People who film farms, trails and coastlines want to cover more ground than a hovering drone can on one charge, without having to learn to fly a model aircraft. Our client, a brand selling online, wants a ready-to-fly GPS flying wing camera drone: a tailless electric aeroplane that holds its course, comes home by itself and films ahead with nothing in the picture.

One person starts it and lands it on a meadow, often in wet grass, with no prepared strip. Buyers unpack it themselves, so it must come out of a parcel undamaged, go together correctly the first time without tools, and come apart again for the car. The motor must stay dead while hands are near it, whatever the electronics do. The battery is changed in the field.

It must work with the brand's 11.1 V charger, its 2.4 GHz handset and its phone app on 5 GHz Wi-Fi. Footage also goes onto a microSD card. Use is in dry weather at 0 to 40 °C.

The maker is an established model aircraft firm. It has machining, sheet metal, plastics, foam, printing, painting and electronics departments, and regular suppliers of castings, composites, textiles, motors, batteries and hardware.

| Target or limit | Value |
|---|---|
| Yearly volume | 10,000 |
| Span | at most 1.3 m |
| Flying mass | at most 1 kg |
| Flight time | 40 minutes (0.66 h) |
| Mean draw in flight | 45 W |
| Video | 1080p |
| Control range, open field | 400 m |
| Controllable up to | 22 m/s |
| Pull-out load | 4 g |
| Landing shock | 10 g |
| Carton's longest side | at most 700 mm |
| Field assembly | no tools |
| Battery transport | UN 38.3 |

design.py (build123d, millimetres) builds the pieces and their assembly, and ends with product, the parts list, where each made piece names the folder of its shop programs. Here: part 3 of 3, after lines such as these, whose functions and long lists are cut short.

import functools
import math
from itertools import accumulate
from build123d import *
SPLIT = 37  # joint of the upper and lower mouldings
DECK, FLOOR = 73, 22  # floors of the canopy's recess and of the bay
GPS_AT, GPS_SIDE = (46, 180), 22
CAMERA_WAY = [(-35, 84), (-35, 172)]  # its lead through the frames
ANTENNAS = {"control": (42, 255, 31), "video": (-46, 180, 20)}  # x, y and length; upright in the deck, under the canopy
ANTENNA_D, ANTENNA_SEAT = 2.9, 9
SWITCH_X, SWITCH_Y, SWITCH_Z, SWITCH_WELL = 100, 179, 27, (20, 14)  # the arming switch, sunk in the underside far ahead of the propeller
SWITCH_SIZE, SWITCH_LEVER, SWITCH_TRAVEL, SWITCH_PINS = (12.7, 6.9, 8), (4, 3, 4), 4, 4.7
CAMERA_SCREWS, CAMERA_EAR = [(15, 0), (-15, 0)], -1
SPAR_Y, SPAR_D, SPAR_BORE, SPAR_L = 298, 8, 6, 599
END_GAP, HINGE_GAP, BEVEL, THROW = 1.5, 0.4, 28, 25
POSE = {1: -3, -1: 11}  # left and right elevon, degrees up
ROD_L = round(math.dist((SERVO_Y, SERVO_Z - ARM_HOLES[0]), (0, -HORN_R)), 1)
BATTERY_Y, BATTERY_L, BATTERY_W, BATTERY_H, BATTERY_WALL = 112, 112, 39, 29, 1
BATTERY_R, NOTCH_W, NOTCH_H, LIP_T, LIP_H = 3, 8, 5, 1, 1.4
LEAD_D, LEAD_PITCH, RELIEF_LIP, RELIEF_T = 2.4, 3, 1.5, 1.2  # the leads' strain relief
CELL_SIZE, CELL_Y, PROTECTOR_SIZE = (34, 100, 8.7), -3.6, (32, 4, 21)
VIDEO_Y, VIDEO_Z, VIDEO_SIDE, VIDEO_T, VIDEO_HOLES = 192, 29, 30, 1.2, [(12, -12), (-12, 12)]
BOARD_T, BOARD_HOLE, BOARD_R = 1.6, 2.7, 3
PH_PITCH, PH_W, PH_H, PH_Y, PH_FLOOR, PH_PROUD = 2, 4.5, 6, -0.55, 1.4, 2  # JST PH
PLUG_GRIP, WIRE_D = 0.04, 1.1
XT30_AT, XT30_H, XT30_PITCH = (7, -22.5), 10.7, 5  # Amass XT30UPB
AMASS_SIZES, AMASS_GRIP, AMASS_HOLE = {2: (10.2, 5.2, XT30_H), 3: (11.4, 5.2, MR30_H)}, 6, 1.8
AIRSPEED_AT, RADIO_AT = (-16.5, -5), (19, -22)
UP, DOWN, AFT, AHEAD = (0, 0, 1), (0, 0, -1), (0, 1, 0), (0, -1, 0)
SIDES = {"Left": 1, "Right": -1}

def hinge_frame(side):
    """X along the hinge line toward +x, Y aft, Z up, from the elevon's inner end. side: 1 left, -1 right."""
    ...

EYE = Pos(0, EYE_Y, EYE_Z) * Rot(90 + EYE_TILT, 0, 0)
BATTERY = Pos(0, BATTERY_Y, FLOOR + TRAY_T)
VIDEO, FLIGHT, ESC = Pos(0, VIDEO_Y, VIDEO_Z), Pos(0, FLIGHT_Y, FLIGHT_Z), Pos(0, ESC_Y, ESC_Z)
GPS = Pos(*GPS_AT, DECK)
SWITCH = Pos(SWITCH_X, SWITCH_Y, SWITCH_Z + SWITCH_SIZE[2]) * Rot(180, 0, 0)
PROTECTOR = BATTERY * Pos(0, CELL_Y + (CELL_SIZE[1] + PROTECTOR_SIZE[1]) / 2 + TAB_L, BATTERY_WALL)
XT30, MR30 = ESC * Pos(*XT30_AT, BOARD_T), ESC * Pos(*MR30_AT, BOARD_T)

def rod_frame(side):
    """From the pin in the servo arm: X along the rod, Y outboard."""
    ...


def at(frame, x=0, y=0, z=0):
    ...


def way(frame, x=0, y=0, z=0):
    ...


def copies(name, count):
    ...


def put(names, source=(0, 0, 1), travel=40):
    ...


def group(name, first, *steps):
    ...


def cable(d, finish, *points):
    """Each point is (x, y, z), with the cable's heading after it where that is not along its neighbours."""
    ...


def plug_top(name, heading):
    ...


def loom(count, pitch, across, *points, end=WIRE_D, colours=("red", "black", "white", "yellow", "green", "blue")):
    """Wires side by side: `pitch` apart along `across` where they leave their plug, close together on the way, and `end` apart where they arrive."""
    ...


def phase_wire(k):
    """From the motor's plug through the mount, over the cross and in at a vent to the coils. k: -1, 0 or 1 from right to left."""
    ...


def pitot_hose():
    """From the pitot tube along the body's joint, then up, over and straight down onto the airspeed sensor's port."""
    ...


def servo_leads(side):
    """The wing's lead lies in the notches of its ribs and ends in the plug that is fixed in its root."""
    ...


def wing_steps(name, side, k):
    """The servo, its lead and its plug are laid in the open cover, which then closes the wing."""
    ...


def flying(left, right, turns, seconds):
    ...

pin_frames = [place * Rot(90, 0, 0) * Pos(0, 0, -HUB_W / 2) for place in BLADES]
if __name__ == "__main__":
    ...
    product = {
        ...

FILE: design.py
        "loops": [{"between": [f"{name.lower()} rod", f"{name.lower()} elevon"], "at": at(rod_frame(side), ROD_L), "axis": way(hinge_frame(side), 1)} for name, side in SIDES.items()],
        "drives": [
            {"joint": "propeller", "by": ["Motor stator-1", "Motor bell-1"], "rated": 0.07, "peak": 0.1, "speed": 72000, "brake": False},
            *[{"joint": f"{name.lower()} servo", "by": [f"Servo case-{k}", f"Servo output-{k}"], "rated": 0.06, "peak": 0.18, "speed": 600, "brake": False} for k, name in enumerate(SIDES, 1)],
        ],
        # Rails: 11.1 V, 15 A peak, from the battery's protection board through the XT30 to the speed controller;
        #   5 V, 3 A from its step-down converter through the five-wire link to the flight board; 3.3 V, 0.6 A from the flight board's regulator.
        # Motor: three phase wires from the speed controller's bridge through the MR30, 15 A; no encoder, and the bridge brakes it.
        # Servos: 5 V, 0.7 A each and a pulse from the flight board, through the plug at each wing root.
        # GPS and compass: six wires to the flight board. Video board: four wires, 5 V 0.4 A. Camera: four wires to the video board.
        # Airspeed: hose from the pitot tube to the high-pressure port of the flight board's sensor; its other port and the barometer read the vented bay.
        # Stop: the arming switch carries the 5 V, 30 mA supply of the bridge's controller on two wires; with it open or a wire broken, resistors hold all six
        #   transistors off. The motor sounds a tone when it is armed. In flight the emergency stop comes by radio and cuts the throttle pulse.
        # Radio: control on 2.4 GHz through an amplifier and a band filter, video on 5 GHz, each by a coaxial lead to its upright antenna.
        "cables": [
            *[cable(LEAD_D, colour, (side * LEAD_PITCH / 2, PROTECTOR.position.Y, PROTECTOR.position.Z + PROTECTOR_SIZE[2], 0, 1, 2),
                    *((*at(BATTERY, side * LEAD_PITCH / 2, BATTERY_L / 2 + y, BATTERY_H - NOTCH_H / 2), *AFT) for y in (-2, 4)), (side * LEAD_PITCH / 2, 211, 52, *AFT),
                    (3 + side * XT30_PITCH / 2, 236, 64, 0, 1, 1), (XT30_AT[0] + side * XT30_PITCH / 2, 260, 76, *AFT), (*at(XT30, side * XT30_PITCH / 2, 0, XT30_H + AMASS_GRIP), *DOWN))
              for side, colour in ((1, "red rubber"), (-1, "black rubber"))],
            *loom(2, PH_PITCH, AFT, plug_top("arming", UP), (22, 274, 62, 0.3, -1, 0), (27, 250, 58, *AHEAD), (27, 204, 56, *AHEAD), (42, 186, 50, 1, -0.2, -0.2),
                  (SWITCH_X - 10, SWITCH_Y, 45, 1, 0, 0), (*at(SWITCH, SWITCH_PINS / 2, 0, -3), *DOWN), end=SWITCH_PINS),
            *[phase_wire(k) for k in (-1, 0, 1)],
            *servo_leads(1), *servo_leads(-1),
            *loom(5, PH_PITCH, (1, 0, 0), plug_top("link", UP), (-4, 266, 62, *AHEAD), plug_top("esc", DOWN), end=PH_PITCH),
            *loom(6, PH_PITCH, AFT, plug_top("gps", UP), (22, 228, 70, 0, -0.3, 1), (34, 216, 80, 1, -1, 0), (*at(GPS, 0, GPS_SIDE / 2, 3.3), *AHEAD)),
            *loom(4, PH_PITCH, (1, 0, 0), plug_top("video", UP), (-3, 210, 46.5, *AHEAD), plug_top("wifi", DOWN), end=PH_PITCH),
            *loom(4, WIRE_D, (1, 0, 0), (*at(EYE, z=CAMERA_EAR - 13), *way(EYE, z=-1)), (-9, 34, 41, -1, 0.3, 0), (-21, 36, 40, -1, 0.25, -0.1), (-30, 46, 38, -0.5, 1, -0.1),
                  *((x, y, SPLIT, *AFT) for x, y in CAMERA_WAY), (-22, 179, 40, 1, 0, 0), (-7, 179, 40, 1, 0, 0), (*at(VIDEO, 0, -13, VIDEO_T + 2), *DOWN)),
            pitot_hose(),
            cable(WIRE_D, "grey rubber", (*at(FLIGHT, *RADIO_AT, BOARD_T + 1), 1, 0, 0), (34, 222, 40, 1, 1, 0.5), (*ANTENNAS["control"][:2], 54, 0, 0.5, 1), (*ANTENNAS["control"][:2], DECK - ANTENNA_SEAT, *UP)),
            cable(WIRE_D, "grey rubber", (*at(VIDEO, -7, 6, VIDEO_T + 0.5), -1, 0, 1), (-28, 192, 42, -1, -0.4, 0.4), (*ANTENNAS["video"][:2], 56, -0.3, 0, 1), (*ANTENNAS["video"][:2], DECK - ANTENNA_SEAT, *UP)),
        ],

        "order": [
            {"put": ["Skid-1"]}, put("Lower body-1"), put("Tray-1"),
            put(["Body sleeve-1", "Motor mount-1", *copies("Root holder", 2), *copies("Pin sleeve", 2), *copies("Servo socket", 2)]),
            put("Pitot tube-1"), put(["Arming switch-1", "Arming lever-1"]),  # with hose and leads on; these and the camera's lead are laid in the open body
            put("Upper body-1", UP, 90),
            group("motor", "Motor cross-1", put(["Motor base-1", "Motor stator-1", *copies("Motor bearing", 2), "Motor bell-1"], AFT, 20), put(copies("Motor screw", 4), AHEAD, 15)),
            put("@motor", AFT, 20), put(copies("Cross screw", 4), AFT, 50),
            group("camera", "Camera surround-1", put(["Camera-1", "Lens-1"], way(EYE, z=-1), 30), put(copies("Camera screw", 2), way(EYE, z=1), 20)),
            put("@camera", way(EYE, z=1), 50),
            group("speed controller", "Speed controller-1", put(["Battery socket-1", "Motor socket-1", "Socket 5-pin-2", "Socket 2-pin-1"], UP, 10)),
            group("flight board", "Flight board-1", put(["Socket 3-pin-1", "Socket 3-pin-2", "Socket 4-pin-1", "Socket 5-pin-1", "Socket 6-pin-1"], UP, 10),
                  put(copies("Damper", 4), DOWN, 8), put(copies("Damper sleeve", 4), UP, 8)),
            group("video board", "Video board-1", put(["Socket 4-pin-2", "Memory card-1"], UP, 20)),
            put("@speed controller", UP, 70), put("@flight board", UP, 80), put("@video board", UP, 80),
            put([*copies("Board screw", 6), *copies("Flight board screw", 4)], UP, 80),
            put(["GPS receiver-1", "Antenna-1", "Video antenna-1", *copies("Magnet", 4)]),
            put(["Plug 2-pin-1", *copies("Plug 3-pin", 2), *copies("Plug 4-pin", 2), *copies("Plug 5-pin", 2), "Plug 6-pin-1", "Motor plug-1"], UP, 70),
            put("Spar-1", (1, 0, 0), SPAR_L), *wing_steps("Left", 1, 1), *wing_steps("Right", -1, 2),
            group("propeller", "Hub-1", put(copies("Blade", 2), AFT, 20),
                  *[step for k, place in enumerate(pin_frames, 1) for step in (put(f"Blade pin-{k}", way(place, z=-1), 15), put(f"Pin clip-{k}", way(place, -1), 6))]),
            put("@propeller", AFT, 30), put("Wave washer-1", AFT, 15), put("Spinner nut-1", AFT, 15),
            group("protection", "Protection board-1", put("Cell insulator-1", AHEAD, 5)),
            group("battery", "Battery case-1", put("Cell-1"), put("Cell-2"), put("Cell-3"), put("@protection"), put("Strain relief-1", UP, 10), put("Battery lid-1", UP, 10)),
            put("@battery", UP, 70), {"put": ["Battery strap-1"], "in_place": "tied"},  # the open strap went through its slots before the tray was glued in
            put("Battery plug-1", UP, 50),
            group("canopy", "Canopy-1", put(["Front canopy bar-1", "Rear canopy bar-1", "Canopy grip-1"], DOWN, 10), put([f"Magnet-{k}" for k in range(5, 9)], DOWN, 10)),
            put("@canopy"),
        ],
        "show": [{"move": {"arming": SWITCH_TRAVEL}, "seconds": 0.3}, flying(0, 0, 2, 0.8), flying(22, 22, 5, 1), flying(22, -22, 8, 1), flying(-22, 22, 12, 1.2), flying(-18, -18, 15, 1), flying(POSE[1], POSE[-1], 17, 1),
                 {"move": {"fold 1": 80, "fold 2": 80}, "seconds": 0.7}],
        "spec": {
            "grams": 770,
            "size": [1150, None, None],
            "volts": 11.1,
            "watts": 45,  # the mean of a flight; 130 at full throttle
            "run_hours": 0.66,
            "work": [{"drive": f"{name.lower()} servo", "by": "motor", "out": f"{name.lower()} elevon", "travel": 2 * THROW, "newtons": 55, "rated": 180} for name in SIDES],
        },
    }
